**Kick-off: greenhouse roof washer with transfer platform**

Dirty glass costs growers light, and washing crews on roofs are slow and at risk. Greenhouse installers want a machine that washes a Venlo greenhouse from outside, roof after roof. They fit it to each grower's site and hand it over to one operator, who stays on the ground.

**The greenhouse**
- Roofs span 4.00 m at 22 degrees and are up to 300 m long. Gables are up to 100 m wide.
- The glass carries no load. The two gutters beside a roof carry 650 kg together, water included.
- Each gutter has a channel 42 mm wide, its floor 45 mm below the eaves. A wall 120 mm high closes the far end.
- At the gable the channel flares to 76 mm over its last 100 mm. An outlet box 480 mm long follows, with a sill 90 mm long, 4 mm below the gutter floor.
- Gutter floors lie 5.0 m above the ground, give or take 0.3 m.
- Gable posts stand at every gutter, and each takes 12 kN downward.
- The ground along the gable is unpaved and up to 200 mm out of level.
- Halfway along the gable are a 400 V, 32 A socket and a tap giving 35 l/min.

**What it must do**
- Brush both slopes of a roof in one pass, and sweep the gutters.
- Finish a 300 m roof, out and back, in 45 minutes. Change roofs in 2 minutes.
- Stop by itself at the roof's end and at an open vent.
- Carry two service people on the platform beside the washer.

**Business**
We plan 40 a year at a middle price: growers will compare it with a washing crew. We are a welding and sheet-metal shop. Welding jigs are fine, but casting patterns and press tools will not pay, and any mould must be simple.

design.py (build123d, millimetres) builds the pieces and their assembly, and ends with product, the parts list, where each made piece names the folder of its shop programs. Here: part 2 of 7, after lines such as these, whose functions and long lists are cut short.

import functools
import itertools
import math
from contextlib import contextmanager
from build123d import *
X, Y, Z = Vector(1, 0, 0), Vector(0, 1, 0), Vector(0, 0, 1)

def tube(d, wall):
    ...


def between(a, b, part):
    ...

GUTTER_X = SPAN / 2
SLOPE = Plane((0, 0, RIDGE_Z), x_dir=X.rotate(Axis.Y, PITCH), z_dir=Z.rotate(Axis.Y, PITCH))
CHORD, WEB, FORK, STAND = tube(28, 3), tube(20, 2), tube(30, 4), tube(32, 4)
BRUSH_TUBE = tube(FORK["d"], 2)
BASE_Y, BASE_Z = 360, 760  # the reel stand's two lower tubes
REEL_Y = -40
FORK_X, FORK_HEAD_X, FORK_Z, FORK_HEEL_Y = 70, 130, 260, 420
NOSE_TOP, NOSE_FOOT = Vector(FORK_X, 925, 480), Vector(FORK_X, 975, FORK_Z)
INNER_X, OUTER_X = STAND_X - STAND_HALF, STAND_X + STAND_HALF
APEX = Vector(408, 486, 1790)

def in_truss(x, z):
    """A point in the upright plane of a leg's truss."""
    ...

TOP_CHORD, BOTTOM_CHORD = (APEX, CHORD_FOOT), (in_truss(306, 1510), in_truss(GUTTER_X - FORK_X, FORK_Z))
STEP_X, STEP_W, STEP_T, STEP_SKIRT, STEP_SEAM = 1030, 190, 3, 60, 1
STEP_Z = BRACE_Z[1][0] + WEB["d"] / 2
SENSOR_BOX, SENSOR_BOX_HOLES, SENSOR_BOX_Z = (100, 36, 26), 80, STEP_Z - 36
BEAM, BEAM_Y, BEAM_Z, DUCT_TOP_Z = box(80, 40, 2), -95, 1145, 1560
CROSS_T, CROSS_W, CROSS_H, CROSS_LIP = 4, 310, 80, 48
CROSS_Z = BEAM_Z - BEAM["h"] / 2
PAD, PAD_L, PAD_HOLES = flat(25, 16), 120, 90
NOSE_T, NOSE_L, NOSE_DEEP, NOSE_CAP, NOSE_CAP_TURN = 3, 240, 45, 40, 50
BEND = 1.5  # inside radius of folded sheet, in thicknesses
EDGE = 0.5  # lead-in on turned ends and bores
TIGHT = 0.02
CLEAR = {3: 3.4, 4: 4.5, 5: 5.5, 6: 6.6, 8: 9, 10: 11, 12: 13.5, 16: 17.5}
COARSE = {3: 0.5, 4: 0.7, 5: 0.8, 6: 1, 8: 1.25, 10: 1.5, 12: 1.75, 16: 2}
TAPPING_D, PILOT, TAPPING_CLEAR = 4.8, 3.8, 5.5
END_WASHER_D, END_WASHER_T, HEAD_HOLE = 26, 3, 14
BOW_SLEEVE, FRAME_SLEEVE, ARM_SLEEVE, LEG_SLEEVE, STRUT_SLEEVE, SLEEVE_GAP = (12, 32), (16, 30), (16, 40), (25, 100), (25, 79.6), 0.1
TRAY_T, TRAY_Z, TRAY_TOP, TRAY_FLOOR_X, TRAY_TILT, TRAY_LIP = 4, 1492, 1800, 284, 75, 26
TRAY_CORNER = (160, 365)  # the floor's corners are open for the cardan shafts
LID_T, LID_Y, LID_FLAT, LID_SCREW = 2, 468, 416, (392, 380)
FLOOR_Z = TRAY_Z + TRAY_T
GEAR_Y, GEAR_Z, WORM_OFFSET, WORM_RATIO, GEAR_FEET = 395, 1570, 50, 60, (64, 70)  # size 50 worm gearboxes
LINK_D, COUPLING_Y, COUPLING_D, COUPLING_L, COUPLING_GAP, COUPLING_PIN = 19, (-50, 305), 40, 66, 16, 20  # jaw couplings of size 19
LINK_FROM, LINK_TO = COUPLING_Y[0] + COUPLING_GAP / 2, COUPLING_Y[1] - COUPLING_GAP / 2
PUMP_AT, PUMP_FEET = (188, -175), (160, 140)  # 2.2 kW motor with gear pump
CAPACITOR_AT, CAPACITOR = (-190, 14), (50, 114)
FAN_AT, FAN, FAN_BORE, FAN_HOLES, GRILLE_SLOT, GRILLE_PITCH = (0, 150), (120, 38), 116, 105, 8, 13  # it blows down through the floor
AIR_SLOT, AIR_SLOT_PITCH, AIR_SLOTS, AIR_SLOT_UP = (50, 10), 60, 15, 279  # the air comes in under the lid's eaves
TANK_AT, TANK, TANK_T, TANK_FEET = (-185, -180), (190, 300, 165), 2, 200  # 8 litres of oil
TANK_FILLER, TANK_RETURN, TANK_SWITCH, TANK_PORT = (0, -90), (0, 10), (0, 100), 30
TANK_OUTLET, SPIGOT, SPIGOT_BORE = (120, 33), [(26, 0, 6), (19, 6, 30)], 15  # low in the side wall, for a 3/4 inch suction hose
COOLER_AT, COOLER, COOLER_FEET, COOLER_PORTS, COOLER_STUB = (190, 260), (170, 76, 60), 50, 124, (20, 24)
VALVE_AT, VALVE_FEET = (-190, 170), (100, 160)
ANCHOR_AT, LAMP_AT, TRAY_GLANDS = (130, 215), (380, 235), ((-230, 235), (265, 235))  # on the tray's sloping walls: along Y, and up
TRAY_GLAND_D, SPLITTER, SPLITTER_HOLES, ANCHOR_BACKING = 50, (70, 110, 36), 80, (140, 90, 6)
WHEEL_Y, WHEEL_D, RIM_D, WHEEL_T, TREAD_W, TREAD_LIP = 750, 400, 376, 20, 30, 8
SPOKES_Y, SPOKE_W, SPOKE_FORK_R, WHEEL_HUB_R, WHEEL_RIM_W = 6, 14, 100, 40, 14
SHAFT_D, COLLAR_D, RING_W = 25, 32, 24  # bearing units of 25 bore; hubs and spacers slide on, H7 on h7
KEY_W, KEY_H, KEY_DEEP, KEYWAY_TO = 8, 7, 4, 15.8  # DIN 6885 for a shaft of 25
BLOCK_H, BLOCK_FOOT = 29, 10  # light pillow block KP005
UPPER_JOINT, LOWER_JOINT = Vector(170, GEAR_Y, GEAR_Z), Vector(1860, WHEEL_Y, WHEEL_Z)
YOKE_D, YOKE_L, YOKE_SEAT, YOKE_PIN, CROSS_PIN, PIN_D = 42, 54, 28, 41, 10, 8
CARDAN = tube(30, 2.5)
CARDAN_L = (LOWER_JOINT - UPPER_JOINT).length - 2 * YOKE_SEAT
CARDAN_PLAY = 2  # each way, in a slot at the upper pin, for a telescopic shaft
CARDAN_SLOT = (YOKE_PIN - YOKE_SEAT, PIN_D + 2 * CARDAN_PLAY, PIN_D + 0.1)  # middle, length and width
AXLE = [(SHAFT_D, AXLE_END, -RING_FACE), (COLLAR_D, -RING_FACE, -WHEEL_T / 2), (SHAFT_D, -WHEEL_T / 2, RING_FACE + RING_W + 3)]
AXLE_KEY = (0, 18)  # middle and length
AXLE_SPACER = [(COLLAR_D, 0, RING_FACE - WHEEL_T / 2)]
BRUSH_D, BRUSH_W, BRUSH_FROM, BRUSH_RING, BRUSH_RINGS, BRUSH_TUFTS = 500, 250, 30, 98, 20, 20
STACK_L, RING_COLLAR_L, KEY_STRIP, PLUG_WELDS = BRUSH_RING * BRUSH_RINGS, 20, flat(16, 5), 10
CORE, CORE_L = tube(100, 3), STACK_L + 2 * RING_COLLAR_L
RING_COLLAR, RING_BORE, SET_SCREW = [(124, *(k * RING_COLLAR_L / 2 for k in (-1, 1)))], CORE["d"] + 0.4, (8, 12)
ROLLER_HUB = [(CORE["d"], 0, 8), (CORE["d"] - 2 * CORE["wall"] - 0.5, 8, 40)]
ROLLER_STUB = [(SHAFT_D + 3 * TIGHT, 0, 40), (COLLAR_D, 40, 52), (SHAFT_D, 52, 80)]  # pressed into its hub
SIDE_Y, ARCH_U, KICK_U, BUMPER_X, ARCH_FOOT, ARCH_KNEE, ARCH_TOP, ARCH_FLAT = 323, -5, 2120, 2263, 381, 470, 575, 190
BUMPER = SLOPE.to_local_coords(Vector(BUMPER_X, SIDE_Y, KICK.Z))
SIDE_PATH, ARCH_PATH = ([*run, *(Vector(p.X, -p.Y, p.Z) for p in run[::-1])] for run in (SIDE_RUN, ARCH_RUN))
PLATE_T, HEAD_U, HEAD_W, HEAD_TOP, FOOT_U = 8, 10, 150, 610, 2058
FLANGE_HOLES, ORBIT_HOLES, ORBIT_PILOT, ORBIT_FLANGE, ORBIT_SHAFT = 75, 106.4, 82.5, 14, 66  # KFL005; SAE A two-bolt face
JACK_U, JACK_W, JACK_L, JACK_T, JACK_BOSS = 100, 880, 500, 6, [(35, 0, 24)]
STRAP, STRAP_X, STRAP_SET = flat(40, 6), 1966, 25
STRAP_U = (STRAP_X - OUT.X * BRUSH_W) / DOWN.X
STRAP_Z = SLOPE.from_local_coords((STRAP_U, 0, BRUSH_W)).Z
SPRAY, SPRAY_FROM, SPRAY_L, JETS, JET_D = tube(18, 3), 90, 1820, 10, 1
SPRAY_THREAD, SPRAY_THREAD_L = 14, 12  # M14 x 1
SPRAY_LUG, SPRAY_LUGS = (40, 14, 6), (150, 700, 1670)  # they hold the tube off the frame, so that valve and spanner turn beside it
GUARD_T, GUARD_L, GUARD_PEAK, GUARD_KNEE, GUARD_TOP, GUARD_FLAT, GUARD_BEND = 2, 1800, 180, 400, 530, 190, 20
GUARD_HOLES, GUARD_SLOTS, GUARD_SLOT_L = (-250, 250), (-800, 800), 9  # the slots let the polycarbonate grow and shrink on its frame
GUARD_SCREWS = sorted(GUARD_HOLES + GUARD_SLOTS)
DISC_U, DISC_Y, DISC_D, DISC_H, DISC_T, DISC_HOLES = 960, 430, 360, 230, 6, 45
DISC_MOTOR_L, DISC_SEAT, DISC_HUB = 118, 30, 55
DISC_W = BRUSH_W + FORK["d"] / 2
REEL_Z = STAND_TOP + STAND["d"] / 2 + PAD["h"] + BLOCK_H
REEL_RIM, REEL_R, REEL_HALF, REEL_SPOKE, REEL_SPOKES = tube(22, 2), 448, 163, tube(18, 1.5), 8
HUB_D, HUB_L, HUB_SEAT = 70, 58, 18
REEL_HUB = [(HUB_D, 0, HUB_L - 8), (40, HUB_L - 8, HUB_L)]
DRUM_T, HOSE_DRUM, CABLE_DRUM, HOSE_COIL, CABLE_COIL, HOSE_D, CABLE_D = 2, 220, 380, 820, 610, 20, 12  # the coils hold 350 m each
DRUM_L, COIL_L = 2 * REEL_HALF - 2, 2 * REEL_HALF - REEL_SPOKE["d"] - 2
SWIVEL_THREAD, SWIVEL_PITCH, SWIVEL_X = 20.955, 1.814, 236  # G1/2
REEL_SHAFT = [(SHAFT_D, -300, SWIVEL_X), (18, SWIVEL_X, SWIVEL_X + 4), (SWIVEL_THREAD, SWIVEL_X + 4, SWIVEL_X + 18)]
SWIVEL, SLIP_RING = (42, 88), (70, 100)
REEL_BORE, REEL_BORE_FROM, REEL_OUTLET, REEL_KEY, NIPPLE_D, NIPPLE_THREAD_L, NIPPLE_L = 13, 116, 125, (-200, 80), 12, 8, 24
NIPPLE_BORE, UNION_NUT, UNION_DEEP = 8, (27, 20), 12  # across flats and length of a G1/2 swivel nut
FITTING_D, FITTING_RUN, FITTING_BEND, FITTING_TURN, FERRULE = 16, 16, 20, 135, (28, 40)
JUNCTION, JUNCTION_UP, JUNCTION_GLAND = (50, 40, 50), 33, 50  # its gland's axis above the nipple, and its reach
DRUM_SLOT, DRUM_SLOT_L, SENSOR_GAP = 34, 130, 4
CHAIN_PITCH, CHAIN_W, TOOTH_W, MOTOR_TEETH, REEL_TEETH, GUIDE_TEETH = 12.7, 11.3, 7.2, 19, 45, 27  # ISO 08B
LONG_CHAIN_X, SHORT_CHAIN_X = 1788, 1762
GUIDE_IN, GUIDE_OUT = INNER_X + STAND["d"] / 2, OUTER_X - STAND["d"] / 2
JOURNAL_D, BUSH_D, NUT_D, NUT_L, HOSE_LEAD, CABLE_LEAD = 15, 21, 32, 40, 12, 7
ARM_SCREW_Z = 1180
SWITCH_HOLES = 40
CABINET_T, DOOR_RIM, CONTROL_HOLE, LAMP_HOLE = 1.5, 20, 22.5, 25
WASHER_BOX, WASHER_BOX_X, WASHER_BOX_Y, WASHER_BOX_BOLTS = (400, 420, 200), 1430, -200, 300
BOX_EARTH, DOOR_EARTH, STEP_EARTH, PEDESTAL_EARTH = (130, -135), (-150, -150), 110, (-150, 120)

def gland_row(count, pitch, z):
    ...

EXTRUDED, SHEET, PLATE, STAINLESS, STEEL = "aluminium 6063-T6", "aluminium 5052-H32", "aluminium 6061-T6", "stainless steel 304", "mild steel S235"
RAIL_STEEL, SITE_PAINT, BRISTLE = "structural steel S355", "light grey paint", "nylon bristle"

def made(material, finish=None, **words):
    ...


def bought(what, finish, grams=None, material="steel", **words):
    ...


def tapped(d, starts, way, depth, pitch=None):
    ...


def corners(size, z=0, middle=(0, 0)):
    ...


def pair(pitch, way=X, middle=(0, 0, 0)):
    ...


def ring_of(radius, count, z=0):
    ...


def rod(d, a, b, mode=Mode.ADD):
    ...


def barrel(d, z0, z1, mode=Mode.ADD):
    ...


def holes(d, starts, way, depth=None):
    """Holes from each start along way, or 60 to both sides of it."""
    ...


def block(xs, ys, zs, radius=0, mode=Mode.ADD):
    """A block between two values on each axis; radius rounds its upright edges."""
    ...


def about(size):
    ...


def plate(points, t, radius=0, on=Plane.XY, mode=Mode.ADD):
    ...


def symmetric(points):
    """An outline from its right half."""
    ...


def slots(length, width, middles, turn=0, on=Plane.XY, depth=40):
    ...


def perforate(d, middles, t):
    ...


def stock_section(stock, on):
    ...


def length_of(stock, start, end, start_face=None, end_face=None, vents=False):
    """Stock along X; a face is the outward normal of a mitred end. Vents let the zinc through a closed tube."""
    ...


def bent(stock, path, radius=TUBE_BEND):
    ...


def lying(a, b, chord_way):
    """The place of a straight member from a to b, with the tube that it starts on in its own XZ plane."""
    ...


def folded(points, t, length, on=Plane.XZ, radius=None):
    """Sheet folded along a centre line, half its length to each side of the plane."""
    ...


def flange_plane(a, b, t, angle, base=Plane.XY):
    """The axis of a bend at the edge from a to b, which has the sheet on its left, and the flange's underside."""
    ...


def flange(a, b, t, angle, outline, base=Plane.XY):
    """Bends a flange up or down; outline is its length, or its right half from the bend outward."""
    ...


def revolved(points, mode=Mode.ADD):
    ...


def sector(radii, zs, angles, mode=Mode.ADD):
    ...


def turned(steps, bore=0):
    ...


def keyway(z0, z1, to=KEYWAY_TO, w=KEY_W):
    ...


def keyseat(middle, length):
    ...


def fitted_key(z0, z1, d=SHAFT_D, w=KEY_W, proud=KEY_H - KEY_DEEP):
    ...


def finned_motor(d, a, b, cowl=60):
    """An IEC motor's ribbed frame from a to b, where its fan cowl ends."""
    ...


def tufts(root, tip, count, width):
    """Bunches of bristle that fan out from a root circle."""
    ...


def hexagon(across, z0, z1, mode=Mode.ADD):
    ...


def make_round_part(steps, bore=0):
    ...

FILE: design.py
@made(EXTRUDED)
def make_bearing_pad():
    with BuildPart() as p:
        length_of(PAD, *about(PAD_L))
        holes(8, pair(PAD_HOLES), Z)
    return p.part


NOSE_WAY = (NOSE_TOP - NOSE_FOOT).normalized()
NOSE = Plane(between(NOSE_FOOT, NOSE_TOP, 0.5) + X * (GUTTER_X - FORK_X) + NOSE_WAY.cross(X) * (FORK["d"] / 2), x_dir=-X, z_dir=NOSE_WAY.cross(X))


@made(SHEET)
def make_nose_cover():
    """Folded round both forks, and over their upper bends."""
    half, top = FORK_X + FORK["d"] / 2 - 2, NOSE_L / 2
    with BuildPart() as p:
        block(about(2 * half), (-top, top), (0, NOSE_T))
        for k in (1, -1):
            flange((k * half, -k * top), (k * half, k * top), NOSE_T, -90, NOSE_DEEP - BEND * NOSE_T)
        flange((half, top), (-half, top), NOSE_T, -NOSE_CAP_TURN, NOSE_CAP)
        holes(CLEAR[5], pair(SWITCH_HOLES), Z)
    return p.part


@made(SHEET)
def make_step():
    """Lies on a brace at each end; both skirts reach the braces, and are welded to them."""
    half = STEP_W / 2 - (1 + BEND) * STEP_T
    inner, outer = (in_truss(STEP_X + k * half, 0).Y + 8 for k in (-1, 1))
    with BuildPart() as p:
        plate([(half, -outer), (half, outer), (-half, inner), (-half, -inner)], STEP_T)
        for k in (1, -1):
            reach = round(in_truss(STEP_X + k * STEP_W / 2, 0).Y - WEB["d"] / 2 - STEP_SEAM)
            flange((k * half, -k * reach), (k * half, k * reach), STEP_T, -90, STEP_SKIRT)
        perforate(20, [(40 * (row - 1.5), 56 * (k + row % 2 / 2 - 0.25)) for row in range(4) for k in range(-9, 10)], STEP_T)
        holes(CLEAR[4], pair(SENSOR_BOX_HOLES, Y, (STEP_W / 2, 0, SENSOR_BOX_Z - STEP_Z)), X)
        holes(6, [(STEP_W / 2, STEP_EARTH, SENSOR_BOX_Z - STEP_Z)], X)
    return p.part


@made(SHEET)
def make_cross_plate():
    with BuildPart() as p:
        folded([(CROSS_T / 2, CROSS_H), (CROSS_T / 2, -CROSS_T / 2), (CROSS_LIP, -CROSS_T / 2)], CROSS_T, CROSS_W)
        slots(44, 18, [(y, 42) for y in (-110, -52, 52, 110)], on=Plane.YZ)
        holes(CLEAR[10], [(BUMPER_X - OUTER_X - STAND["d"] / 2, 0, 0)], Z)
        holes(PILOT, [(0, 0, ARM_SCREW_Z - CROSS_Z)], X)
    return p.part


BEAM_FROM, BEAM_TO = STEP_X + STEP_W / 2, INNER_X - STAND["d"] / 2 - (1 + BEND) * CROSS_T


@made(EXTRUDED)
def make_stand_beam():
    with BuildPart() as p:
        length_of(BEAM, 0, BEAM_TO - BEAM_FROM)
        for d, way in ((CLEAR[6], Z), (HEAD_HOLE, -Z)):  # the heads pass through the lower wall
            holes(d, pair(WASHER_BOX_BOLTS, X, (WASHER_BOX_X - BEAM_FROM, 0, 0)), way, BEAM["h"])
    return p.part


@made(SHEET)
def make_hanger_strap():
    """Steadies the brush frame at the height that the hanger rod gives it."""
    with BuildPart() as p:
        length_of(STRAP, -STRAP_SET - 20, BASE_Z + 14 - STRAP_Z)
        slots(2 * STRAP_SET + CLEAR[10], CLEAR[10], [(0, 0)])
    return p.part


# ================================================================ washer: top compartment

END_TILT = math.degrees(math.atan2(APEX.Z - BOTTOM_CHORD[0].Z, APEX.Y - BOTTOM_CHORD[0].Y))
TRAY_TURN = (1 + BEND) * TRAY_T
TRAY_FLOOR_Y = (BOTTOM_CHORD[0].Y - (CHORD["d"] / 2 + TRAY_TURN) / math.sin(math.radians(END_TILT))
                - (BOTTOM_CHORD[0].Z - TRAY_Z - TRAY_TURN) / math.tan(math.radians(END_TILT)))
WALL_EDGE = ((TRAY_FLOOR_X, -TRAY_CORNER[1]), (TRAY_FLOOR_X, TRAY_CORNER[1]))
WALL = flange_plane(*WALL_EDGE, TRAY_T, TRAY_TILT, Plane.XY.offset(TRAY_Z))[1]
WALL_L = (TRAY_TOP - TRAY_T - WALL.origin.Z - BEND * TRAY_T * (1 - math.cos(math.radians(TRAY_TILT)))) / WALL.y_dir.Z
AIR_INLETS = [spot for spot in gland_row(AIR_SLOTS, AIR_SLOT_PITCH, AIR_SLOT_UP) if abs(spot[0] - ANCHOR_AT[0]) > ANCHOR_BACKING[1]]


def on_wall(y, up):
    return WALL.origin + Y * y + WALL.y_dir * up


@made(SHEET)
def make_tray():
    (cx, cy), fx, fy, high = TRAY_CORNER, TRAY_FLOOR_X, TRAY_FLOOR_Y, TRAY_TOP - TRAY_Z - TRAY_TURN - 1
    lean = 1 / math.tan(math.radians(TRAY_TILT))
    with BuildPart() as p:
        plate(symmetric([(cx, -fy), (cx, -cy), (fx, -cy), (fx, cy), (cx, cy), (cx, fy)]), TRAY_T)
        for k in (1, -1):
            wall = flange((k * fx, -k * cy), (k * fx, k * cy), TRAY_T, TRAY_TILT, [(cy, 75), (fy + 8, 75), (fy + 18, WALL_L)])
            flange((fy + 18, WALL_L), (-fy - 18, WALL_L), TRAY_T, -TRAY_TILT, TRAY_LIP, wall)
            slots(*AIR_SLOT, [(y * wall.x_dir.Y, up) for y, up in AIR_INLETS], on=wall, depth=2 * TRAY_T)
            flange((k * cx, k * fy), (-k * cx, k * fy), TRAY_T, END_TILT, [(cx, 4), (fx + 6, 4), (fx + 5 + high * lean, high)])
        feet = [*corners(GEAR_FEET, 0, (0, GEAR_Y)), *corners(GEAR_FEET, 0, (0, -GEAR_Y)), *corners(PUMP_FEET, 0, PUMP_AT),
                *corners((PAD_HOLES, TANK_FEET), 0, TANK_AT), *corners(VALVE_FEET, 0, VALVE_AT), *pair(SPLITTER_HOLES, Y), *pair(COOLER_FEET, X, COOLER_AT)]
        perforate(CLEAR[8], feet, TRAY_T)
        perforate(COOLER_STUB[0] + 6, pair(COOLER_PORTS, X, COOLER_AT), TRAY_T)
        perforate(CLEAR[12], [CAPACITOR_AT], TRAY_T)
        perforate(CLEAR[4], corners((FAN_HOLES, FAN_HOLES), 0, FAN_AT), TRAY_T)
        for x in (GRILLE_PITCH * k for k in range(-4, 5)):
            slots(round(2 * math.sqrt((FAN_BORE / 2) ** 2 - x ** 2)), GRILLE_SLOT, [(FAN_AT[0] + x, FAN_AT[1])], 90, depth=2 * TRAY_T)
        holes(8.7, corners([2 * v for v in LID_SCREW], TRAY_TOP - TRAY_Z), -Z, TRAY_T)
        for k in (1, -1):
            for d, spot in ((CLEAR[12], ANCHOR_AT), (LAMP_HOLE, LAMP_AT), *((TRAY_GLAND_D, spot) for spot in TRAY_GLANDS)):
                x, y, z = on_wall(*spot) - Z * TRAY_Z
                holes(d, [(k * x, y, z)], Vector(k * WALL.z_dir.X, 0, WALL.z_dir.Z), TRAY_T)
    return p.part


@made(SHEET, "#c9c3c6 paint")
def make_lid():
    with BuildPart() as p:
        folded(symmetric([(LID_FLAT + 22, -44), (LID_FLAT + 22, -18), (LID_FLAT, LID_T / 2)]), LID_T, 2 * LID_Y)
        holes(CLEAR[6], corners([2 * v for v in LID_SCREW]), Z)
    return p.part


DUCT_FROM = on_wall(BEAM_Y, (DUCT_TOP_Z - WALL.origin.Z) / WALL.y_dir.Z)
DUCT_TO = Vector(STEP_X - STEP_W / 2, BEAM_Y, STEP_Z - 34)
DUCT = lying(DUCT_FROM, DUCT_TO, Z)


@made(EXTRUDED)
def make_slope_beam():
    with BuildPart() as p:
        length_of(BEAM, 0, (DUCT_TO - DUCT_FROM).length, *(DUCT.to_local_coords(DUCT_FROM + face) for face in (WALL.z_dir, X)))
    return p.part


JACK = SLOPE.from_local_coords((JACK_U, 0, JACK_W))


@made(SHEET)
def make_jack_bracket():
    """Holds the spindle that sets the roller's upper end; the spindle drops out of its open slot."""
    up, out = (SLOPE.to_local_coords(SLOPE.origin + way) for way in (WALL.y_dir, -WALL.z_dir))
    wall = SLOPE.to_local_coords(WALL.origin) - Vector(JACK_U, 0, JACK_W) + out * (JACK_T / 2)
    knee = wall + up * ((JACK_T / 2 - wall.Z) / up.Z)
    heel = knee - up * 70
    with BuildPart() as p:
        folded([(heel.X, heel.Z), (knee.X, knee.Z), (24, JACK_T / 2)], JACK_T, 80)
        slots(60, CLEAR[16], [(30 - CLEAR[16] / 2, 0)])
    return p.part


def worm_case():
    base = FLOOR_Z - GEAR_Z
    block(about(92), about(100), (base, 88), 10)
    rod(80, (-52, 0, 0), (52, 0, 0))
    holes(78, [(-20, 0, 0)], X, 40)
    holes(SHAFT_D + 0.1, [(0, 0, 0)], X)
    holes(25, [(0, -40, WORM_OFFSET)], Y, 80)
    holes(LINK_D + 0.1, [(0, 0, WORM_OFFSET)], Y, 400)
    holes(8, corners(GEAR_FEET, base), Z, 16)


def worm(shaft_to):
    rod(24, (0, -39.9, WORM_OFFSET), (0, 39.9, WORM_OFFSET))
    rod(LINK_D, (0, 0, WORM_OFFSET), (0, shaft_to, WORM_OFFSET))
    holes(6, [(0, shaft_to + COUPLING_GAP / 2 - COUPLING_PIN, WORM_OFFSET)], Z)


def worm_wheel():
    reach = UPPER_JOINT.X - YOKE_SEAT
    with BuildPart() as p:
        turned([(SHAFT_D, -reach, -19.9), (40, -19.9, -13), (74, -13, 13), (40, 13, 19.9), (SHAFT_D, 19.9, reach)])
        holes(PIN_D, pair(2 * (UPPER_JOINT.X - YOKE_PIN), Z), X)
    return p.part


TRAVEL_UNIT, REAR_UNIT = "worm gearbox size 50, 60:1, with brake motor 400 V 0.55 kW and second shaft end", "worm gearbox size 50, 60:1, with input shaft"
GEAR_THREADS = tapped(8, corners(GEAR_FEET, FLOOR_Z - GEAR_Z), Z, 16)


@bought(TRAVEL_UNIT, "#3f6fa8 paint", 9500, threads=GEAR_THREADS)
def make_travel_motor():
    with BuildPart() as p:
        rod(120, (0, 50, WORM_OFFSET), (0, 62, WORM_OFFSET))
        finned_motor(140, (0, 62, WORM_OFFSET), (0, 300, WORM_OFFSET), 90)
        block(about(80), (90, 180), (WORM_OFFSET + 55, WORM_OFFSET + 105), 8)
        worm_case()
        holes(71, [(0, 90, WORM_OFFSET)], Y, 110)
    return p.part


@bought(TRAVEL_UNIT, "steel", 3000)
def make_travel_rotor():
    with BuildPart() as p:
        worm(GEAR_Y + LINK_FROM - COUPLING_GAP)
        rod(70, (0, 95, WORM_OFFSET), (0, 195, WORM_OFFSET))
    return p.part


@bought(TRAVEL_UNIT, "bronze", 2000)
def make_front_worm_wheel():
    return worm_wheel()


@bought(REAR_UNIT, "#3f6fa8 paint", 2600, "aluminium", threads=GEAR_THREADS)
def make_rear_gear_case():
    with BuildPart() as p:
        worm_case()
    return p.part


@bought(REAR_UNIT, "steel", 400)
def make_rear_worm():
    with BuildPart() as p:
        worm(GEAR_Y - LINK_TO - COUPLING_GAP)
    return p.part


@bought(REAR_UNIT, "bronze", 2000)
def make_rear_worm_wheel():
    return worm_wheel()


LINK = {"type": "round", "d": LINK_D}


@made(STAINLESS)
def make_link_shaft():
    with BuildPart() as p:
        length_of(LINK, LINK_FROM, LINK_TO)
        holes(6, [(COUPLING_Y[0] + COUPLING_PIN, 0, 0), (COUPLING_Y[1] - COUPLING_PIN, 0, 0)], Z)
    return p.part


JAW_UNIT, JAWS = "jaw coupling size 19, 17 N m, bored 19, with spider", (0, 180)


@bought(JAW_UNIT, "aluminium", material="aluminium")
def make_coupling_hub():
    with BuildPart() as p:
        turned([(COUPLING_D, COUPLING_GAP / 2, COUPLING_L / 2)], LINK_D)
        for jaw in JAWS:
            sector((LINK_D / 2 + 2, COUPLING_D / 2 - EDGE), (2 - COUPLING_GAP / 2, COUPLING_GAP / 2), (jaw + 15, jaw + 75))
        holes(6, [(0, 0, COUPLING_PIN)], X)
    return p.part


@bought(JAW_UNIT, "#c8201e plastic", material="TPU")
def make_coupling_spider():
    """Takes up the offset and angle between the two gearboxes."""
    with BuildPart() as p:
        barrel(LINK_D + 3.8, *about(COUPLING_GAP - 2))
        for leg in range(0, 360, 90):
            sector((LINK_D / 2, COUPLING_D / 2 - EDGE), about(COUPLING_GAP - 2), (leg - 15, leg + 15))
    return p.part


@bought("motor 380 V 2.2 kW, frame 100, with bell housing and gear pump 6 cm3, 150 bar", "#3f6fa8 paint", 25000, threads=tapped(8, corners(PUMP_FEET), Z, 16))
def make_oil_pump_set():
    with BuildPart() as p:
        finned_motor(190, (0, 155, 100), (0, -155, 100))
        block(about(188), about(180), (0, 22), 8)
        block(about(100), (-20, 90), (180, 240), 8)
        rod(170, (0, 155, 100), (0, 170, 100))
        rod(120, (0, 170, 100), (0, 245, 100))
        block(about(84), (245, 345), (52, 148), 14)
        holes(8, corners(PUMP_FEET), Z, 16)
    return p.part


@bought("three-phase capacitor 400 V 1.5 kvar, with discharge resistors, terminal cap and stud M12", "aluminium", 300, "aluminium",
        threads=[{"male": True, "d": 12, "pitch": COARSE[12], "from": [0, 0, -20], "to": [0, 0, 0]}])
def make_capacitor():
    """Gives the pump's motor its magnetising current, which the reeling cable then need not carry."""
    with BuildPart() as p:
        turned([(12, -20, 0), (CAPACITOR[0], 0, CAPACITOR[1] - 30), (CAPACITOR[0] + 2, CAPACITOR[1] - 30, CAPACITOR[1])])
    return p.part


@bought("fan 24 V 12 W, 120 x 38, 230 m3/h, IP68, with threaded inserts", "black plastic", 350, "PBT-GF30", threads=tapped(4, corners((FAN_HOLES, FAN_HOLES)), Z, 12))
def make_tray_fan():
    with BuildPart() as p:
        block(about(FAN[0]), about(FAN[0]), (0, FAN[1]), 6)
        barrel(FAN_BORE, 0, FAN[1], Mode.SUBTRACT)
        barrel(50, 0, FAN[1] - 3)
        with PolarLocations(FAN_BORE / 4 + 10, 4, 45):  # hub and struts; the blades are left out
            Box(FAN_BORE / 2 - 10, 6, 4, align=(Align.CENTER, Align.CENTER, Align.MIN))
        holes(4, corners((FAN_HOLES, FAN_HOLES)), Z, 12)
    return p.part


@made(SHEET)
def make_oil_tank():
    half = (TANK[0] - TANK_T) / 2
    with BuildPart() as p:
        folded(symmetric([(half, TANK[2]), (half, TANK_T / 2)]), TANK_T, TANK[1] - 2 * TANK_T)
        holes(SPIGOT_BORE, [(half, *TANK_OUTLET)], X)
    return p.part


@made(PLATE)
def make_tank_spigot():
    with BuildPart() as p:
        turned(SPIGOT, SPIGOT_BORE)
    return p.part


@made(SHEET)
def make_oil_tank_end():
    with BuildPart() as p:
        block(about(TANK[0]), (0, TANK[2]), about(TANK_T))
    return p.part


@made(SHEET)
def make_oil_tank_top():
    with BuildPart() as p:
        block(about(TANK[0]), about(TANK[1]), (0, TANK_T))
        perforate(TANK_PORT, [TANK_FILLER, TANK_RETURN, TANK_SWITCH], TANK_T)
    return p.part


@bought("push-in filler breather, 30 mm", "black plastic", material="PA6")
def make_filler_cap():
    with BuildPart() as p:
        snap_stem(TANK_PORT, TANK_T)
        turned([(40, 0, 14), (56, 14, 38)])
    return p.part


@bought("push-in tank-top return filter with 3/8 inch hose tail, 30 mm", "black plastic", 150, "PA6")
def make_oil_filter():
    with BuildPart() as p:
        snap_stem(TANK_PORT, TANK_T)
        turned([(TANK_PORT - 2, -130, 0), (58, 0, 26), (10.5, 26, 46)])
        holes(8, [(0, 0, 46)], -Z, 176)
    return p.part


@bought("push-in oil level and temperature switch, 70 C, 24 V, 30 mm", "black plastic", 90, "PA6")
def make_oil_switch():
    with BuildPart() as p:
        snap_stem(TANK_PORT, TANK_T)
        turned([(22, -80, -55), (8, -55, 0), (40, 0, 12), (14, 12, 28)])
    return p.part


@bought("oil cooler, water-cooled, 100 W/K, G1/2", "stainless steel", 1500, STAINLESS, threads=tapped(8, pair(COOLER_FEET), Z, 16))
def make_oil_cooler():
    """The wash water passes it on its way to the jets."""
    with BuildPart() as p:
        block(about(COOLER[0]), about(COOLER[1]), (0, COOLER[2]), 14)
        for port in pair(COOLER_PORTS):
            rod(COOLER_STUB[0], port, port - Z * COOLER_STUB[1])
        holes(REEL_BORE, pair(COOLER_PORTS, X, (0, 0, -COOLER_STUB[1])), Z, COOLER_STUB[1] + COOLER[2] / 2)
        holes(REEL_BORE, pair(COOLER_PORTS, X, (0, 0, COOLER[2] / 2))[1:], X, COOLER_PORTS)
        holes(8, pair(COOLER_FEET), Z, 16)
    return p.part


@bought("valve block 150 bar: main relief valve, brush section, reel gallery with 25 bar relief valve to tank, two reel sections each with adjustable "
        "pressure reducing valve, 10 bar brake valve and anti-cavitation check, four solenoid valves 24 V 30 W", "dark grey paint", 9800, threads=tapped(8, corners(VALVE_FEET), Z, 16))
def make_valve_block():
    """The two relief valves stand in its rear face, and each reel's reducing and brake valves in its outer side."""
    with BuildPart() as p:
        block(about(130), about(220), (0, 70), 3)
        for y in (-78, -26, 26, 78):
            block(about(66), (y - 23, y + 23), (70, 120), 3)
            rod(42, (-85, y, 96), (85, y, 96))
            block((50, 80), (y - 14, y + 14), (110, 145), 3)
        for seat, way in [*((v, Y) for v in pair(60, X, (0, 110, 35))), *(((-65, y, 45), -X) for y in (-78, -26, 26, 78))]:
            rod(24, seat, Vector(seat) + way * 22)
            rod(10, seat, Vector(seat) + way * 34)
        holes(8, corners(VALVE_FEET), Z, 16)
    return p.part


@bought("water distributor, one inlet and four outlets", "aluminium", material="aluminium", threads=tapped(8, pair(SPLITTER_HOLES, Y), -Z, 14))
def make_water_splitter():
    with BuildPart() as p:
        block(about(SPLITTER[0]), about(SPLITTER[1]), (-SPLITTER[2], 0), 6)
        holes(8, pair(SPLITTER_HOLES, Y), -Z, 14)
        holes(10, [(0, -SPLITTER[1] / 2, -SPLITTER[2] + 13)], Y, SPLITTER[1] - 20)
        holes(8, corners((36, 50), -SPLITTER[2]), Z, 17)
        holes(8, pair(50, Y, (-22, 0, 13 - SPLITTER[2])), X, 44)
    return p.part


@bought("sensor distribution box with six M12 sockets, IP67", "#e8901a plastic", 180, "PA6", threads=tapped(4, pair(SENSOR_BOX_HOLES), Z, 10))
def make_sensor_box():
    with BuildPart() as p:
        block(about(SENSOR_BOX[0]), about(SENSOR_BOX[1]), (0, SENSOR_BOX[2]), 4)
        holes(4, pair(SENSOR_BOX_HOLES), Z, 10)
    return p.part


@bought("anchor eye EN 795, one bolt M12", "stainless steel")
def make_anchor_eye():
    with BuildPart() as p:
        folded([(-18, 2), (26, 2), (26, 78)], 4, 56)
        holes(CLEAR[12], [(0, 0, 0)], Z)
        holes(36, [(26, 0, 48)], X)
    return p.part


@made(STAINLESS)
def make_anchor_backing():
    """Spreads the load of a lanyard over the tray's wall. The eyes serve for work on the docked washer; nothing ties it to the gutters."""
    with BuildPart() as p:
        block(about(ANCHOR_BACKING[0]), about(ANCHOR_BACKING[1]), (0, ANCHOR_BACKING[2]), 12)
        perforate(CLEAR[12], [(0, 0)], ANCHOR_BACKING[2])
    return p.part


@bought("watertight LED lamp 24 V 6 W, push-in stem", "white plastic", material="PC")
def make_lamp():
    with BuildPart() as p:
        with BuildSketch():
            SlotOverall(90, 50)
        extrude(amount=16)
        fillet(p.edges().group_by(Axis.Z)[-1], 8)
        snap_stem(LAMP_HOLE, TRAY_T)
    return p.part


@bought("rubber grommet for a 50 mm hole", "black rubber", material="rubber EPDM")
def make_tray_grommet():
    return make_round_part([(1.04 * TRAY_GLAND_D, -10, 0), (TRAY_GLAND_D + 10, 0, 4)], TRAY_GLAND_D - 6)


# ================================================================ washer: wheels and cardan shafts

@made(PLATE)
def make_wheel():
    with BuildPart() as p:
        add(wheel_blank())
        keyway(*about(WHEEL_T))
    return p.part


def wheel_blank():
    fork = Vector(SPOKE_FORK_R, 0)
    tips = [Vector(RIM_D / 2, 0).rotate(Axis.Z, k * 20) for k in (1, -1)]
    with BuildPart() as p:
        with BuildSketch() as windows:
            Circle(RIM_D / 2 - WHEEL_RIM_W)
            Circle(WHEEL_HUB_R, mode=Mode.SUBTRACT)
            with PolarLocations(0, SPOKES_Y):
                for end in (Vector(), *tips):
                    with Locations((fork + end) / 2):
                        Rectangle((end - fork).length + 5, SPOKE_W, rotation=math.degrees(math.atan2(end.Y, end.X - fork.X)), mode=Mode.SUBTRACT)
        Cylinder(RIM_D / 2, WHEEL_T)
        extrude(windows.sketch, WHEEL_T, both=True, mode=Mode.SUBTRACT)
        holes(SHAFT_D, [(0, 0, 0)], Z)
    return p.part


@made("rubber NR", "black rubber")
def make_tread():
    """Vulcanised onto the wheel; its lips reach down both sides of the rim."""
    with BuildPart() as p:
        Cylinder(WHEEL_D / 2, TREAD_W)
        fillet(p.edges().filter_by(GeomType.CIRCLE), 4)
        barrel(RIM_D, *about(WHEEL_T), Mode.SUBTRACT)
        holes(RIM_D - 2 * TREAD_LIP, [(0, 0, 0)], Z)
    return p.part


@made(STAINLESS)
def make_wheel_axle():
    with BuildPart() as p:
        turned(AXLE)
        keyseat(*AXLE_KEY)
        holes(PIN_D, [(0, 0, LOWER_JOINT.X + YOKE_PIN - GUTTER_X)], X)
    return p.part


@made(PLATE)
def make_axle_spacer():
    with BuildPart() as p:
        turned(AXLE_SPACER, SHAFT_D)
    return p.part


def pillow_block(high, length, width, foot, pitch, bolt, boss):
    """The bore lies along Z, the foot toward -Y."""
    barrel(boss, *about(width))
    block(about(length), (-high, foot - high), about(width))
    block(about(boss - 6), (-high, 0), about(width - 6))
    holes(bolt, pair(pitch, X, (0, -high, 0)), Y)
    ring_seat(width)


def ring_seat(width):
    holes(COLLAR_D + 0.2, [(0, 0, 0)], Z)
    barrel(40.2, *about(width - 7.8), Mode.SUBTRACT)


def inner_ring(length, width):
    with BuildPart() as p:
        turned([(COLLAR_D, -length / 2, 4 - width / 2), (40, *about(width - 8)), (COLLAR_D, width / 2 - 4, length / 2)], SHAFT_D - TIGHT)
    return p.part


LIGHT_BLOCK, FLANGE_UNIT = "stainless pillow block bearing KP005, 25 mm", "stainless flange bearing KFL005, 25 mm"


@bought(LIGHT_BLOCK, "zinc steel", 190)
def make_pillow_block():
    with BuildPart() as p:
        pillow_block(BLOCK_H, 112, 20, BLOCK_FOOT, PAD_HOLES, CLEAR[8], 57)
    return p.part


@bought(LIGHT_BLOCK, "steel")
def make_pillow_ring():
    return inner_ring(RING_W, 20)


def yoke(bore):
    """Half a universal joint, about the middle of its cross."""
    with BuildPart() as p:
        barrel(YOKE_D, -11, YOKE_L)
        block(about(24), about(YOKE_D), (-11, 24), mode=Mode.SUBTRACT)
        for ys in ((8, YOKE_D), (-YOKE_D, -8)):
            block(about(YOKE_D), ys, (-11, 20), mode=Mode.SUBTRACT)
        barrel(bore, YOKE_SEAT, YOKE_L, Mode.SUBTRACT)
        holes(CROSS_PIN + 0.06, [(0, 0, 0)], X)
        holes(PIN_D, [(0, 0, YOKE_PIN)], X)
    return p.part


JOINT_UNIT = "universal joint 42 x 108, plain bearing, bored 25 and 30"


@bought(JOINT_UNIT, "blackened steel")
def make_shaft_yoke():
    return yoke(SHAFT_D + 0.04)


@bought(JOINT_UNIT, "blackened steel")
def make_tube_yoke():
    return yoke(CARDAN["d"] + 0.2)  # the tube's ends stay bare, and are greased


@bought(JOINT_UNIT, "steel")
def make_joint_cross():
    with BuildPart() as p:
        for way in (X, Y):
            rod(CROSS_PIN, *pair(YOKE_D - 3, way))
            rod(13, *pair(23.8, way))
    return p.part


@made(STEEL, "black paint")
def make_cardan_tube():
    with BuildPart() as p:
        length_of(CARDAN, CARDAN_PLAY, CARDAN_L)
        slots(*CARDAN_SLOT[1:], [(CARDAN_SLOT[0], 0)])
        holes(PIN_D, [(CARDAN_L - YOKE_PIN + YOKE_SEAT, 0, 0)], Z)
    return p.part


@bought("bell boot for a 42 mm universal joint", "black rubber", material="rubber CR")
def make_joint_boot():
    outside = [(43 - 4 * (k % 2) - k * k / 9, 8 * k - 8) for k in range(10)] + [(19, 82), (19, 105)]
    neck = 0.94 * CARDAN["d"] / 2  # stretched onto the tube
    with BuildPart() as p:
        revolved([*outside, (neck, 105), (neck, 80), *((r - 2.5, z) for r, z in outside[9::-1])])
    return p.part


SWITCH_UNIT, SWITCH_LEAF = "limit switch with stainless spring leaf, IP67", (about(8), (-310, -150), (-16.25, -15.75))


@bought(SWITCH_UNIT, "stainless steel", material="stainless spring steel", flexible=True)
def make_switch_leaf():
    with BuildPart() as p:
        block(*SWITCH_LEAF)
    return p.part


@bought(SWITCH_UNIT, "dark grey paint", 250, "zinc", threads=tapped(5, pair(SWITCH_HOLES), -Z, 10))
def make_wheel_switch():
    with BuildPart() as p:
        block(about(56), (-60, 30), (-32, 0), 4)
        rod(22, (0, -60, -16), (0, -85, -16))
        rod(12, (0, -85, -16), (0, -170, -16))
        block(*SWITCH_LEAF, mode=Mode.SUBTRACT)
        holes(5, pair(SWITCH_HOLES), -Z, 10)
    return p.part

# ================================================================ washer: roller and disc brushes

@made(EXTRUDED)
def make_brush_frame():
    with BuildPart() as p:
        bent(BRUSH_TUBE, SIDE_PATH)
        holes(FRAME_SLEEVE[0] + SLEEVE_GAP, pair(2 * SIDE_Y, Y, (STRAP_U, 0, BRUSH_W)), Y)
        for k in (1, -1):
            holes(PILOT, [(DISC_U + u, k * (SIDE_Y + FORK["d"] / 2), BRUSH_W) for u in GUARD_SCREWS], -Y * k, 4)
        holes(CLEAR[10], pair(2 * REEL_Y, Y, (BUMPER.X, 0, BUMPER.Z)), SLOPE.to_local_coords(SLOPE.origin + Z))
    return p.part


@made(EXTRUDED)
def make_brush_arch():
    with BuildPart() as p:
        bent(BRUSH_TUBE, ARCH_PATH)
    return p.part


@made(SHEET)
def make_head_plate():
    u = HEAD_U + PLATE_T / 2
    with BuildPart() as p:
        folded([(u, BRUSH_W - 40), (u, HEAD_TOP + PLATE_T / 2), (JACK_U + 30, HEAD_TOP + PLATE_T / 2)], PLATE_T, HEAD_W)
        slots(130, COLLAR_D + 4, [(0, BRUSH_W - 47)], 90, Plane.YZ.offset(u))
        slots(170, 80, [(0, 420)], 90, Plane.YZ.offset(u))
        holes(8, pair(FLANGE_HOLES, Y, (u, 0, BRUSH_W)), X)
        holes(CLEAR[16], [(JACK_U, 0, HEAD_TOP)], Z)
    return p.part


@made(PLATE)
def make_jack_boss():
    """The crank's spindle runs in its thread; two nuts, locked together, hang the spindle in the bracket, and two more lock the setting."""
    with BuildPart() as p:
        turned(JACK_BOSS)
        holes(16, [(0, 0, 0)], Z)
    return p.part


@made(SHEET)
def make_motor_plate():
    with BuildPart() as p:
        plate(symmetric([(70, -68), (130, -22), (SIDE_Y - 45, -22), (SIDE_Y - 22, 0), (SIDE_Y + 14, 0), (SIDE_Y + 14, 40), (SIDE_Y - 30, 72)]), PLATE_T)
        holes(FORK["d"], pair(2 * SIDE_Y), Z)
        holes(ORBIT_PILOT + 0.5, [(0, 0, 0)], Z)
        holes(CLEAR[12], pair(ORBIT_HOLES), Z)
        slots(50, 30, [(k * x, 26) for x in (125, 190, 255) for k in (1, -1)])
    return p.part


@made(EXTRUDED)
def make_roller_core():
    with BuildPart() as p:
        length_of(CORE, 0, CORE_L)
    return p.part


@made(PLATE)
def make_drive_hub():
    with BuildPart() as p:
        turned(ROLLER_HUB, SHAFT_D)
        keyway(0, ROLLER_HUB[-1][2])
    return p.part


@made(PLATE)
def make_stub_hub():
    with BuildPart() as p:
        turned(ROLLER_HUB, SHAFT_D)
    return p.part


@made(STAINLESS)
def make_roller_stub():
    with BuildPart() as p:
        turned(ROLLER_STUB)
    return p.part


@made(EXTRUDED)
def make_key_strip():
    """Drives the brush rings; it is plug-welded to the core through its holes."""
    with BuildPart() as p:
        length_of(KEY_STRIP, 0, STACK_L)
        holes(8, [(STACK_L * (k + 0.5) / PLUG_WELDS, 0, 0) for k in range(PLUG_WELDS)], Z)
    return p.part


@made(PLATE, threads=tapped(SET_SCREW[0], [(RING_COLLAR[0][0] / 2, 0, 0)], -X, SET_SCREW[1]))
def make_ring_collar():
    with BuildPart() as p:
        turned(RING_COLLAR, RING_BORE)
        holes(SET_SCREW[0], [(0, 0, 0)], X, RING_COLLAR[0][0])
    return p.part


def bristle_ring(stagger):
    with BuildPart() as p:
        extrude(tufts(CORE["d"] / 2 + 10, BRUSH_D / 2, BRUSH_TUFTS, 16).rotate(Axis.Z, stagger), BRUSH_RING)
        holes(RING_BORE, [(0, 0, 0)], Z, BRUSH_RING)
        keyway(0, BRUSH_RING, CORE["d"] / 2 + KEY_STRIP["h"] + 0.5, KEY_STRIP["w"] + 0.2)
    return p.part


@bought("brush ring 500 x 98, keyed bore 100, stiff nylon bristle", "black plastic", 750, BRISTLE)
def make_stiff_brush_ring():
    return bristle_ring(0)


@bought("brush ring 500 x 98, keyed bore 100, soft flagged nylon bristle", "#d8d4d8 plastic", 650, BRISTLE)
def make_soft_brush_ring():
    return bristle_ring(180 / BRUSH_TUFTS)


@bought(FLANGE_UNIT, "zinc steel", 160)
def make_flange_bearing():
    with BuildPart() as p:
        barrel(58, *about(20))
        with BuildSketch(Plane.XY.offset(-12)):
            SlotCenterToCenter(FLANGE_HOLES, 20)
            Circle(29)
        extrude(amount=BLOCK_FOOT)
        holes(CLEAR[8], pair(FLANGE_HOLES), Z)
        ring_seat(20)
    return p.part


@bought(FLANGE_UNIT, "steel")
def make_flange_ring():
    return inner_ring(RING_W, 20)


ORBIT_UNIT, DISC_UNIT = (f"orbital hydraulic motor {size}, high-pressure shaft seal" for size in ("50 cm3, SAE A, keyed shaft 25", "32 cm3, keyed shaft 16"))


@bought(ORBIT_UNIT, "black paint", 4800)
def make_orbital_motor():
    with BuildPart() as p:
        with BuildSketch(Plane.XY.offset(-ORBIT_FLANGE)):
            SlotCenterToCenter(ORBIT_HOLES, 28)
            Circle(48)
        extrude(amount=ORBIT_FLANGE)
        barrel(ORBIT_PILOT, 0, 6)
        barrel(76, -95, -ORBIT_FLANGE)
        barrel(84, -135, -95)
        block(about(66), about(92), (-85, -40), 6)
        holes(CLEAR[12], pair(ORBIT_HOLES), Z)
        barrel(SHAFT_D + 0.1, -10, 6, Mode.SUBTRACT)
        barrel(40.2, -80.1, -9.9, Mode.SUBTRACT)
    return p.part


@bought(ORBIT_UNIT, "steel")
def make_orbital_shaft():
    with BuildPart() as p:
        turned([(40, -80, -10), (SHAFT_D + TIGHT, -10, ORBIT_SHAFT)])
        fitted_key(28, ORBIT_SHAFT - 3)
    return p.part


@made(EXTRUDED)
def make_spray_tube():
    with BuildPart() as p:
        length_of(SPRAY, 0, SPRAY_L)
        holes(JET_D, [(SPRAY_L * (k + 0.5) / JETS, 0, -SPRAY["d"] / 2) for k in range(JETS)], Z, SPRAY["wall"] + 1)
        for x, way in ((0, X), (SPRAY_L, -X)):
            holes(SPRAY_THREAD, [(x, 0, 0)], way, SPRAY_THREAD_L + 3)
    return p.part


@made(SHEET)
def make_spray_lug():
    with BuildPart() as p:
        block(about(SPRAY_LUG[0]), (0, SPRAY_LUG[1]), about(SPRAY_LUG[2]))
    return p.part


SPRAY_NIPPLE = [{"male": True, "d": SPRAY_THREAD, "pitch": 1, "from": [0, 0, -SPRAY_THREAD_L], "to": [0, 0, 0]}]


@bought("stainless mini ball valve M14 x 1", "stainless steel", material=STAINLESS, threads=SPRAY_NIPPLE)
def make_drain_valve():
    with BuildPart() as p:
        barrel(SPRAY_THREAD, -SPRAY_THREAD_L, 0)
        barrel(SPRAY["d"] - 0.5, 0, 36)
        rod(8, (0, 0, 18), (-15, 0, 18))
        block((-19, -15), about(9), (10, 48))
    return p.part


@bought("stainless hose tail M14 x 1", "stainless steel", material=STAINLESS, threads=SPRAY_NIPPLE)
def make_hose_tail():
    return make_round_part([(SPRAY_THREAD, -SPRAY_THREAD_L, 0), (SPRAY["d"] - 0.5, 0, 8), (11, 8, 24)], 8)


@made("PC", "clear")
def make_splash_guard():
    side = SIDE_Y + (FORK["d"] + GUARD_T) / 2
    with BuildPart() as p:
        folded(symmetric([(side, BRUSH_W - 14), (side, GUARD_KNEE), (GUARD_FLAT, GUARD_TOP)]), GUARD_T, GUARD_L + GUARD_PEAK, Plane.YZ.offset(GUARD_PEAK / 2), GUARD_BEND)
        block(about(110), about(2 * side + 10), (0, DISC_W + DISC_T + 5), mode=Mode.SUBTRACT)
        for k in (1, -1):  # the sides end short of the hanger straps
            slant = Vector(0, k * (side - GUARD_FLAT), GUARD_KNEE - GUARD_TOP).normalized()
            plate([(GUARD_L / 2, -200), (GUARD_L, -200), (GUARD_L, 200), (GUARD_L / 2, 200)], 200, 0, Plane(Vector(0, k * side, GUARD_KNEE) - slant * GUARD_BEND, X, slant), Mode.SUBTRACT)
            slots(GUARD_SLOT_L, TAPPING_CLEAR, [(u, BRUSH_W) for u in GUARD_SLOTS], on=Plane.XZ.offset(k * side))
        holes(TAPPING_CLEAR, [(u, k * side, BRUSH_W) for u in GUARD_HOLES for k in (1, -1)], Y)
    return p.part


@made(SHEET)
def make_disc_bracket():
    with BuildPart() as p:
        plate(symmetric([(50, SIDE_Y - DISC_Y - 14), (50, -40), (32, 40)]), DISC_T, 8)
        holes(24, [(0, 0, 0)], Z)
        holes(CLEAR[6], [v.rotate(Axis.Z, 90) for v in ring_of(DISC_HOLES / 2, 3)], Z)
    return p.part


@bought(DISC_UNIT, "black paint", 2200, threads=tapped(6, ring_of(DISC_HOLES / 2, 3), -Z, 12))
def make_disc_motor():
    with BuildPart() as p:
        turned([(60, -DISC_MOTOR_L, -70), (56, -70, -20), (62, -20, 0)])
        barrel(16.1, -15, 0, Mode.SUBTRACT)
        barrel(26.2, -60.1, -14.9, Mode.SUBTRACT)
        holes(6, ring_of(DISC_HOLES / 2, 3), -Z, 12)
    return p.part


DISC_SHAFT_END = DISC_W + DISC_T - DISC_H + DISC_SEAT


@bought(DISC_UNIT, "steel", threads=tapped(6, [(0, 0, DISC_SHAFT_END)], -Z, 18))
def make_disc_shaft():
    with BuildPart() as p:
        turned([(26, -60, -15), (16, -15, DISC_SHAFT_END)])
        fitted_key(45, 68, 16, 5, 2)
        holes(6, [(0, 0, DISC_SHAFT_END)], -Z, 18)
    return p.part


@bought("conical disc brush 360 mm, nylon bristle, keyed bore 16", "#d8d4d8 plastic", 1500, BRISTLE)
def make_disc_brush():
    with BuildPart() as p:
        revolved([(0, DISC_H), (28, DISC_H), (28, DISC_H - 25), (62, DISC_H - 30), (66, DISC_H - DISC_HUB), (DISC_D / 2, 12), (DISC_D / 2 - 10, 0),
                  (DISC_D / 2 - 26, 0), (52, DISC_H - DISC_HUB), (0, DISC_H - DISC_HUB)])
        barrel(16.1, DISC_H - DISC_SEAT, DISC_H, Mode.SUBTRACT)
        keyway(DISC_H - DISC_SEAT, DISC_H, 10.3, 5)
        holes(CLEAR[6], [(0, 0, DISC_H)], -Z, DISC_HUB)
    return p.part


@bought("crank handle with M16 thread", "stainless steel", threads=tapped(16, [(0, 0, 0)], Z, 24))
def make_jack_crank():
    with BuildPart() as p:
        turned([(32, 0, 34), (26, 34, 52)])
        block((0, 110), about(14), (37, 47))
        rod(22, (110, 0, 32), (110, 0, 120))
        holes(16, [(0, 0, 0)], Z, 28)
    return p.part


# ================================================================ washer: reels and guides

@made(EXTRUDED)
def make_reel_rim():
    with BuildPart() as p:
        revolve(stock_section(REEL_RIM, Plane.XZ.shift_origin((REEL_R, 0, 0))), Axis.Z)
    return p.part


@made(EXTRUDED)
def make_reel_spoke():
    with BuildPart() as p:
        length_of(REEL_SPOKE, HUB_D / 2 - 5, REEL_R)
        holes(HUB_D, [(0, 0, 0)], Z)
        holes(REEL_RIM["d"], [(REEL_R - 0.15, 0, 0)], Y)
    return p.part


@made(PLATE)
def make_reel_hub():
    with BuildPart() as p:
        turned(REEL_HUB, SHAFT_D)
        keyway(0, HUB_L)
    return p.part


NIPPLE_R = SHAFT_D / 2 + NIPPLE_L
FITTING_WAY = Z.rotate(Axis.Y, FITTING_TURN)
FITTING_PATH = [Vector(), knee := Z * (FITTING_RUN + (tangent := FITTING_BEND * math.tan(math.radians(FITTING_TURN) / 2))), knee + FITTING_WAY * (tangent + FERRULE[1])]
ON_NIPPLE = Plane(-Z * NIPPLE_R, x_dir=Y, z_dir=-Z)  # from the reel's axis
LINE_ENDS = {"hose": (FITTING_PATH[-1], FITTING_WAY, HOSE_DRUM, HOSE_D), "cable": (Vector(JUNCTION_GLAND, 0, JUNCTION_UP), X, CABLE_DRUM, CABLE_D)}


def inner_bend(line):
    """The one arc in which the line runs from its end into the first layer: its start and its centre, from the reel's axis. The hose's is R93, the cable's R123."""
    mouth, way, drum_d, d = LINE_ENDS[line]
    start, layer = ON_NIPPLE.from_local_coords(mouth), (drum_d + d) / 2
    inward = X.cross(ON_NIPPLE.from_local_coords(way) - ON_NIPPLE.origin)
    return start, start + inward * ((layer ** 2 - start.length ** 2) / (2 * (layer + start.dot(inward))))


def drum_slot(line):
    """The angles of its ends from the top."""
    meets = inner_bend(line)[1].get_angle(Z)
    return meets, meets + math.degrees(2 * DRUM_SLOT_L / (LINE_ENDS[line][2] - DRUM_T))


HOSE_SLOT, CABLE_SLOT = drum_slot("hose"), [-angle for angle in drum_slot("cable")]


def drum(d, slot):
    with BuildPart() as p:
        Cylinder(d / 2, DRUM_L)
        Cylinder(d / 2 - DRUM_T, DRUM_L, mode=Mode.SUBTRACT)
        sector((d / 4, d), [REEL_OUTLET + z for z in about(DRUM_SLOT)], slot, Mode.SUBTRACT)
        for end in (*slot, 180):  # the last hole lets a socket reach the nipple
            holes(DRUM_SLOT, [(0, 0, REEL_OUTLET)], X.rotate(Axis.Z, end), d)
        for spoke in ring_of(1, REEL_SPOKES):
            holes(REEL_SPOKE["d"], pair(2 * REEL_HALF, Z), spoke, d)
    return p.part


@made(SHEET)
def make_hose_drum():
    return drum(HOSE_DRUM, HOSE_SLOT)


@made(SHEET)
def make_cable_drum():
    return drum(CABLE_DRUM, CABLE_SLOT)


def coil(core, outside, d):
    """Turns that lie side by side in layers."""
    turns, half = int(COIL_L // d), COIL_L // d * d / 2
    layers = int((outside - core) / 2 // d)
    top = core / 2 + layers * d
    with BuildPart() as p:
        with BuildSketch(Plane.XZ):
            with BuildLine():
                ridge = [(top - 0.3 * d * (k % 2 == 0), k * d / 2 - half) for k in range(2 * turns + 1)]
                flank = [(core / 2 + k * d / 2, half - 0.25 * d * (k % 2 == 0)) for k in range(2 * layers - 1)]
                Polyline(*((r, -z) for r, z in flank), *ridge[1:-1], *flank[::-1], close=True)
            make_face()
        revolve(axis=Axis.Z)
    return p.part


@bought("pressure hose 1/2 inch, 100 bar, 350 m", "black rubber", 90000, "rubber EPDM")
def make_hose_coil():
    return coil(HOSE_DRUM, HOSE_COIL, HOSE_D)


@bought("reeling cable 4 x 1.5 mm2, 350 m", "#e8c312 plastic", 55000, "TPU")
def make_cable_coil():
    return coil(CABLE_DRUM, CABLE_COIL, CABLE_D)


@made(STAINLESS, threads=[{"male": True, "d": SWIVEL_THREAD, "pitch": SWIVEL_PITCH, "from": [0, 0, REEL_SHAFT[2][2]], "to": [0, 0, REEL_SHAFT[2][1]]}])
def make_reel_shaft():
    with BuildPart() as p:
        turned(REEL_SHAFT)
        keyseat(*REEL_KEY)
        barrel(REEL_BORE, REEL_BORE_FROM, REEL_SHAFT[-1][2], Mode.SUBTRACT)
        holes(NIPPLE_D, [(0, 0, REEL_OUTLET)], -X, SHAFT_D)
    return p.part


@bought("stainless adaptor, taper thread M12 x 1 to G1/2 with 60 degree cone", "stainless steel", material=STAINLESS,
        threads=[{"male": True, "d": NIPPLE_D, "pitch": 1, "from": [0, 0, -NIPPLE_THREAD_L], "to": [0, 0, 0]},
                 {"male": True, "d": SWIVEL_THREAD, "pitch": SWIVEL_PITCH, "from": [0, 0, NIPPLE_L], "to": [0, 0, 9]}])
def make_reel_nipple():
    with BuildPart() as p:
        turned([(NIPPLE_D, -NIPPLE_THREAD_L, 0), (SWIVEL_THREAD, 0, NIPPLE_L)], NIPPLE_BORE)
        hexagon(22, 0, 9)
        holes(NIPPLE_BORE, [(0, 0, 0)], Z)
    return p.part


UNION_THREAD = tapped(SWIVEL_THREAD, [(0, 0, -UNION_DEEP)], Z, UNION_DEEP, SWIVEL_PITCH)


def union_nut():
    """Draws its piece onto the nipple's cone, and turns while that stands still."""
    hexagon(UNION_NUT[0], -UNION_DEEP, UNION_NUT[1] - UNION_DEEP)
    barrel(SWIVEL_THREAD, -UNION_DEEP, 0, Mode.SUBTRACT)
    barrel(NIPPLE_BORE + 2, 0, UNION_NUT[1] - UNION_DEEP, Mode.SUBTRACT)


@bought(f"stainless hose fitting 1/2 inch, {FITTING_TURN} degree swept elbow with swivel nut G1/2 and swaged ferrule, 160 bar", "stainless steel", material=STAINLESS, threads=UNION_THREAD)
def make_hose_fitting():
    end = FITTING_PATH[-1]
    with BuildPart() as p:
        bent(tube(FITTING_D, 3), FITTING_PATH, FITTING_BEND)
        union_nut()
        rod(FERRULE[0], end - FITTING_WAY * (FERRULE[1] - 4), end)
        holes(FITTING_D - 6, [end], -FITTING_WAY, FERRULE[1] - 4)
    return p.part


@bought("junction box IP67 with four terminals 400 V, swivel nut G1/2 and strain relief gland 8 to 13 mm that holds 500 N", "light grey plastic", 180, "PA6", threads=UNION_THREAD)
def make_reel_junction():
    """Clamps and seals the reeling cable's sheath, and joins its cores to the slip ring's leads, which lie dry and slack in the shaft."""
    long, wide, high = JUNCTION
    with BuildPart() as p:
        block(about(long), about(wide), (JUNCTION_UP - high / 2, JUNCTION_UP + high / 2), 5)
        rod(26, (0, 0, JUNCTION_UP), (JUNCTION_GLAND, 0, JUNCTION_UP))
        union_nut()
        block(about(long - 6), about(wide - 6), (JUNCTION_UP - high / 2 + 3, JUNCTION_UP + high / 2 - 3), 2, Mode.SUBTRACT)
        holes(NIPPLE_BORE + 2, [(0, 0, 0)], Z, JUNCTION_UP)
        holes(CABLE_D + 1, [(0, 0, JUNCTION_UP)], X, JUNCTION_GLAND)
    return p.part


def rotary_rotor():
    with BuildPart() as p:
        hexagon(30, 0, 24)
        turned([(20, 24, 34), (28, 34, 50), (20, 50, 60)])
        barrel(SWIVEL_THREAD, 0, 18, Mode.SUBTRACT)
        barrel(REEL_BORE, 0, 60, Mode.SUBTRACT)
    return p.part


def rotary_stator(d, length):
    """Its torque arm reaches down to the stand's cross plate."""
    face, drop = OUTER_X + STAND["d"] / 2 + CROSS_T - GUTTER_X - SWIVEL_X, REEL_Z - ARM_SCREW_Z
    with BuildPart() as p:
        barrel(d, 25, length)
        folded([(0, 31.5), (drop - 35, 31.5), (drop - 35, face + 1.5), (drop + 12, face + 1.5)], 3, 24)
        rod(20, (0, 0, length - 14), (d / 2 + 14, 0, length - 14))
        holes(TAPPING_CLEAR, [(drop, 0, 0)], Z)
        barrel(20.2, 25, 61, Mode.SUBTRACT)
        barrel(28.2, 33.9, 50.1, Mode.SUBTRACT)
        barrel(REEL_BORE, 60, length - 7, Mode.SUBTRACT)
        holes(REEL_BORE, [(0, 0, length - 14)], X, d)
    return p.part


SWIVEL_UNIT, SLIP_UNIT = "stainless swivel G1/2, 100 bar", "slip ring 4 x 16 A 400 V, IP65, G1/2 stub"
SWIVEL_THREADS = tapped(SWIVEL_THREAD, [(0, 0, 0)], Z, 18, SWIVEL_PITCH)


@bought(SWIVEL_UNIT, "stainless steel", threads=SWIVEL_THREADS)
def make_swivel_rotor():
    return rotary_rotor()


@bought(SWIVEL_UNIT, "stainless steel")
def make_swivel_body():
    return rotary_stator(*SWIVEL)


@bought(SLIP_UNIT, "brass", material="brass", threads=SWIVEL_THREADS)
def make_slip_ring_rotor():
    return rotary_rotor()


@bought(SLIP_UNIT, "dark grey paint", 700, "aluminium")
def make_slip_ring_body():
    return rotary_stator(*SLIP_RING)


def pitch_radius(teeth):
    return CHAIN_PITCH / 2 / math.sin(math.pi / teeth)


def sprocket_teeth(teeth, z):
    r = pitch_radius(teeth)
    tooth = ((r - 4.3, 0.14), (r + 0.5, 0.34), (r + 3.5, 0.45), (r + 3.5, 0.55), (r + 0.5, 0.66), (r - 4.3, 0.86))
    plate([Vector(radius, 0).rotate(Axis.Z, 360 * (k + part) / teeth) for k in range(teeth) for radius, part in tooth], TOOTH_W, on=Plane.XY.offset(z - TOOTH_W / 2))


def sprocket(teeth, planes, hub, ends, bore=SHAFT_D, way=(KEYWAY_TO, KEY_W)):
    with BuildPart() as p:
        barrel(hub, *ends)
        for z in planes:
            sprocket_teeth(teeth, z)
        barrel(bore, *ends, Mode.SUBTRACT)
        keyway(*ends, *way)
    return p.part


@bought("double sprocket 08B, 19 teeth, keyed bore 25", "zinc steel")
def make_motor_sprocket():
    return sprocket(MOTOR_TEETH, (SHORT_CHAIN_X - GUIDE_IN, LONG_CHAIN_X - GUIDE_IN), 38, (20, ORBIT_SHAFT))


@bought("sprocket 08B, 45 teeth, keyed bore 25", "zinc steel")
def make_reel_sprocket():
    return sprocket(REEL_TEETH, [LONG_CHAIN_X - GUTTER_X], 45, (INNER_X + RING_W / 2 - GUTTER_X, HUB_SEAT - HUB_L - REEL_HALF))


@bought("sprocket 08B, 27 teeth, keyed bore 15", "zinc steel")
def make_guide_sprocket():
    return sprocket(GUIDE_TEETH, [SHORT_CHAIN_X - GUTTER_X], 36, (GUIDE_IN + PLATE_T + 2.2 - GUTTER_X, -224), JOURNAL_D - TIGHT, (9.8, 5))
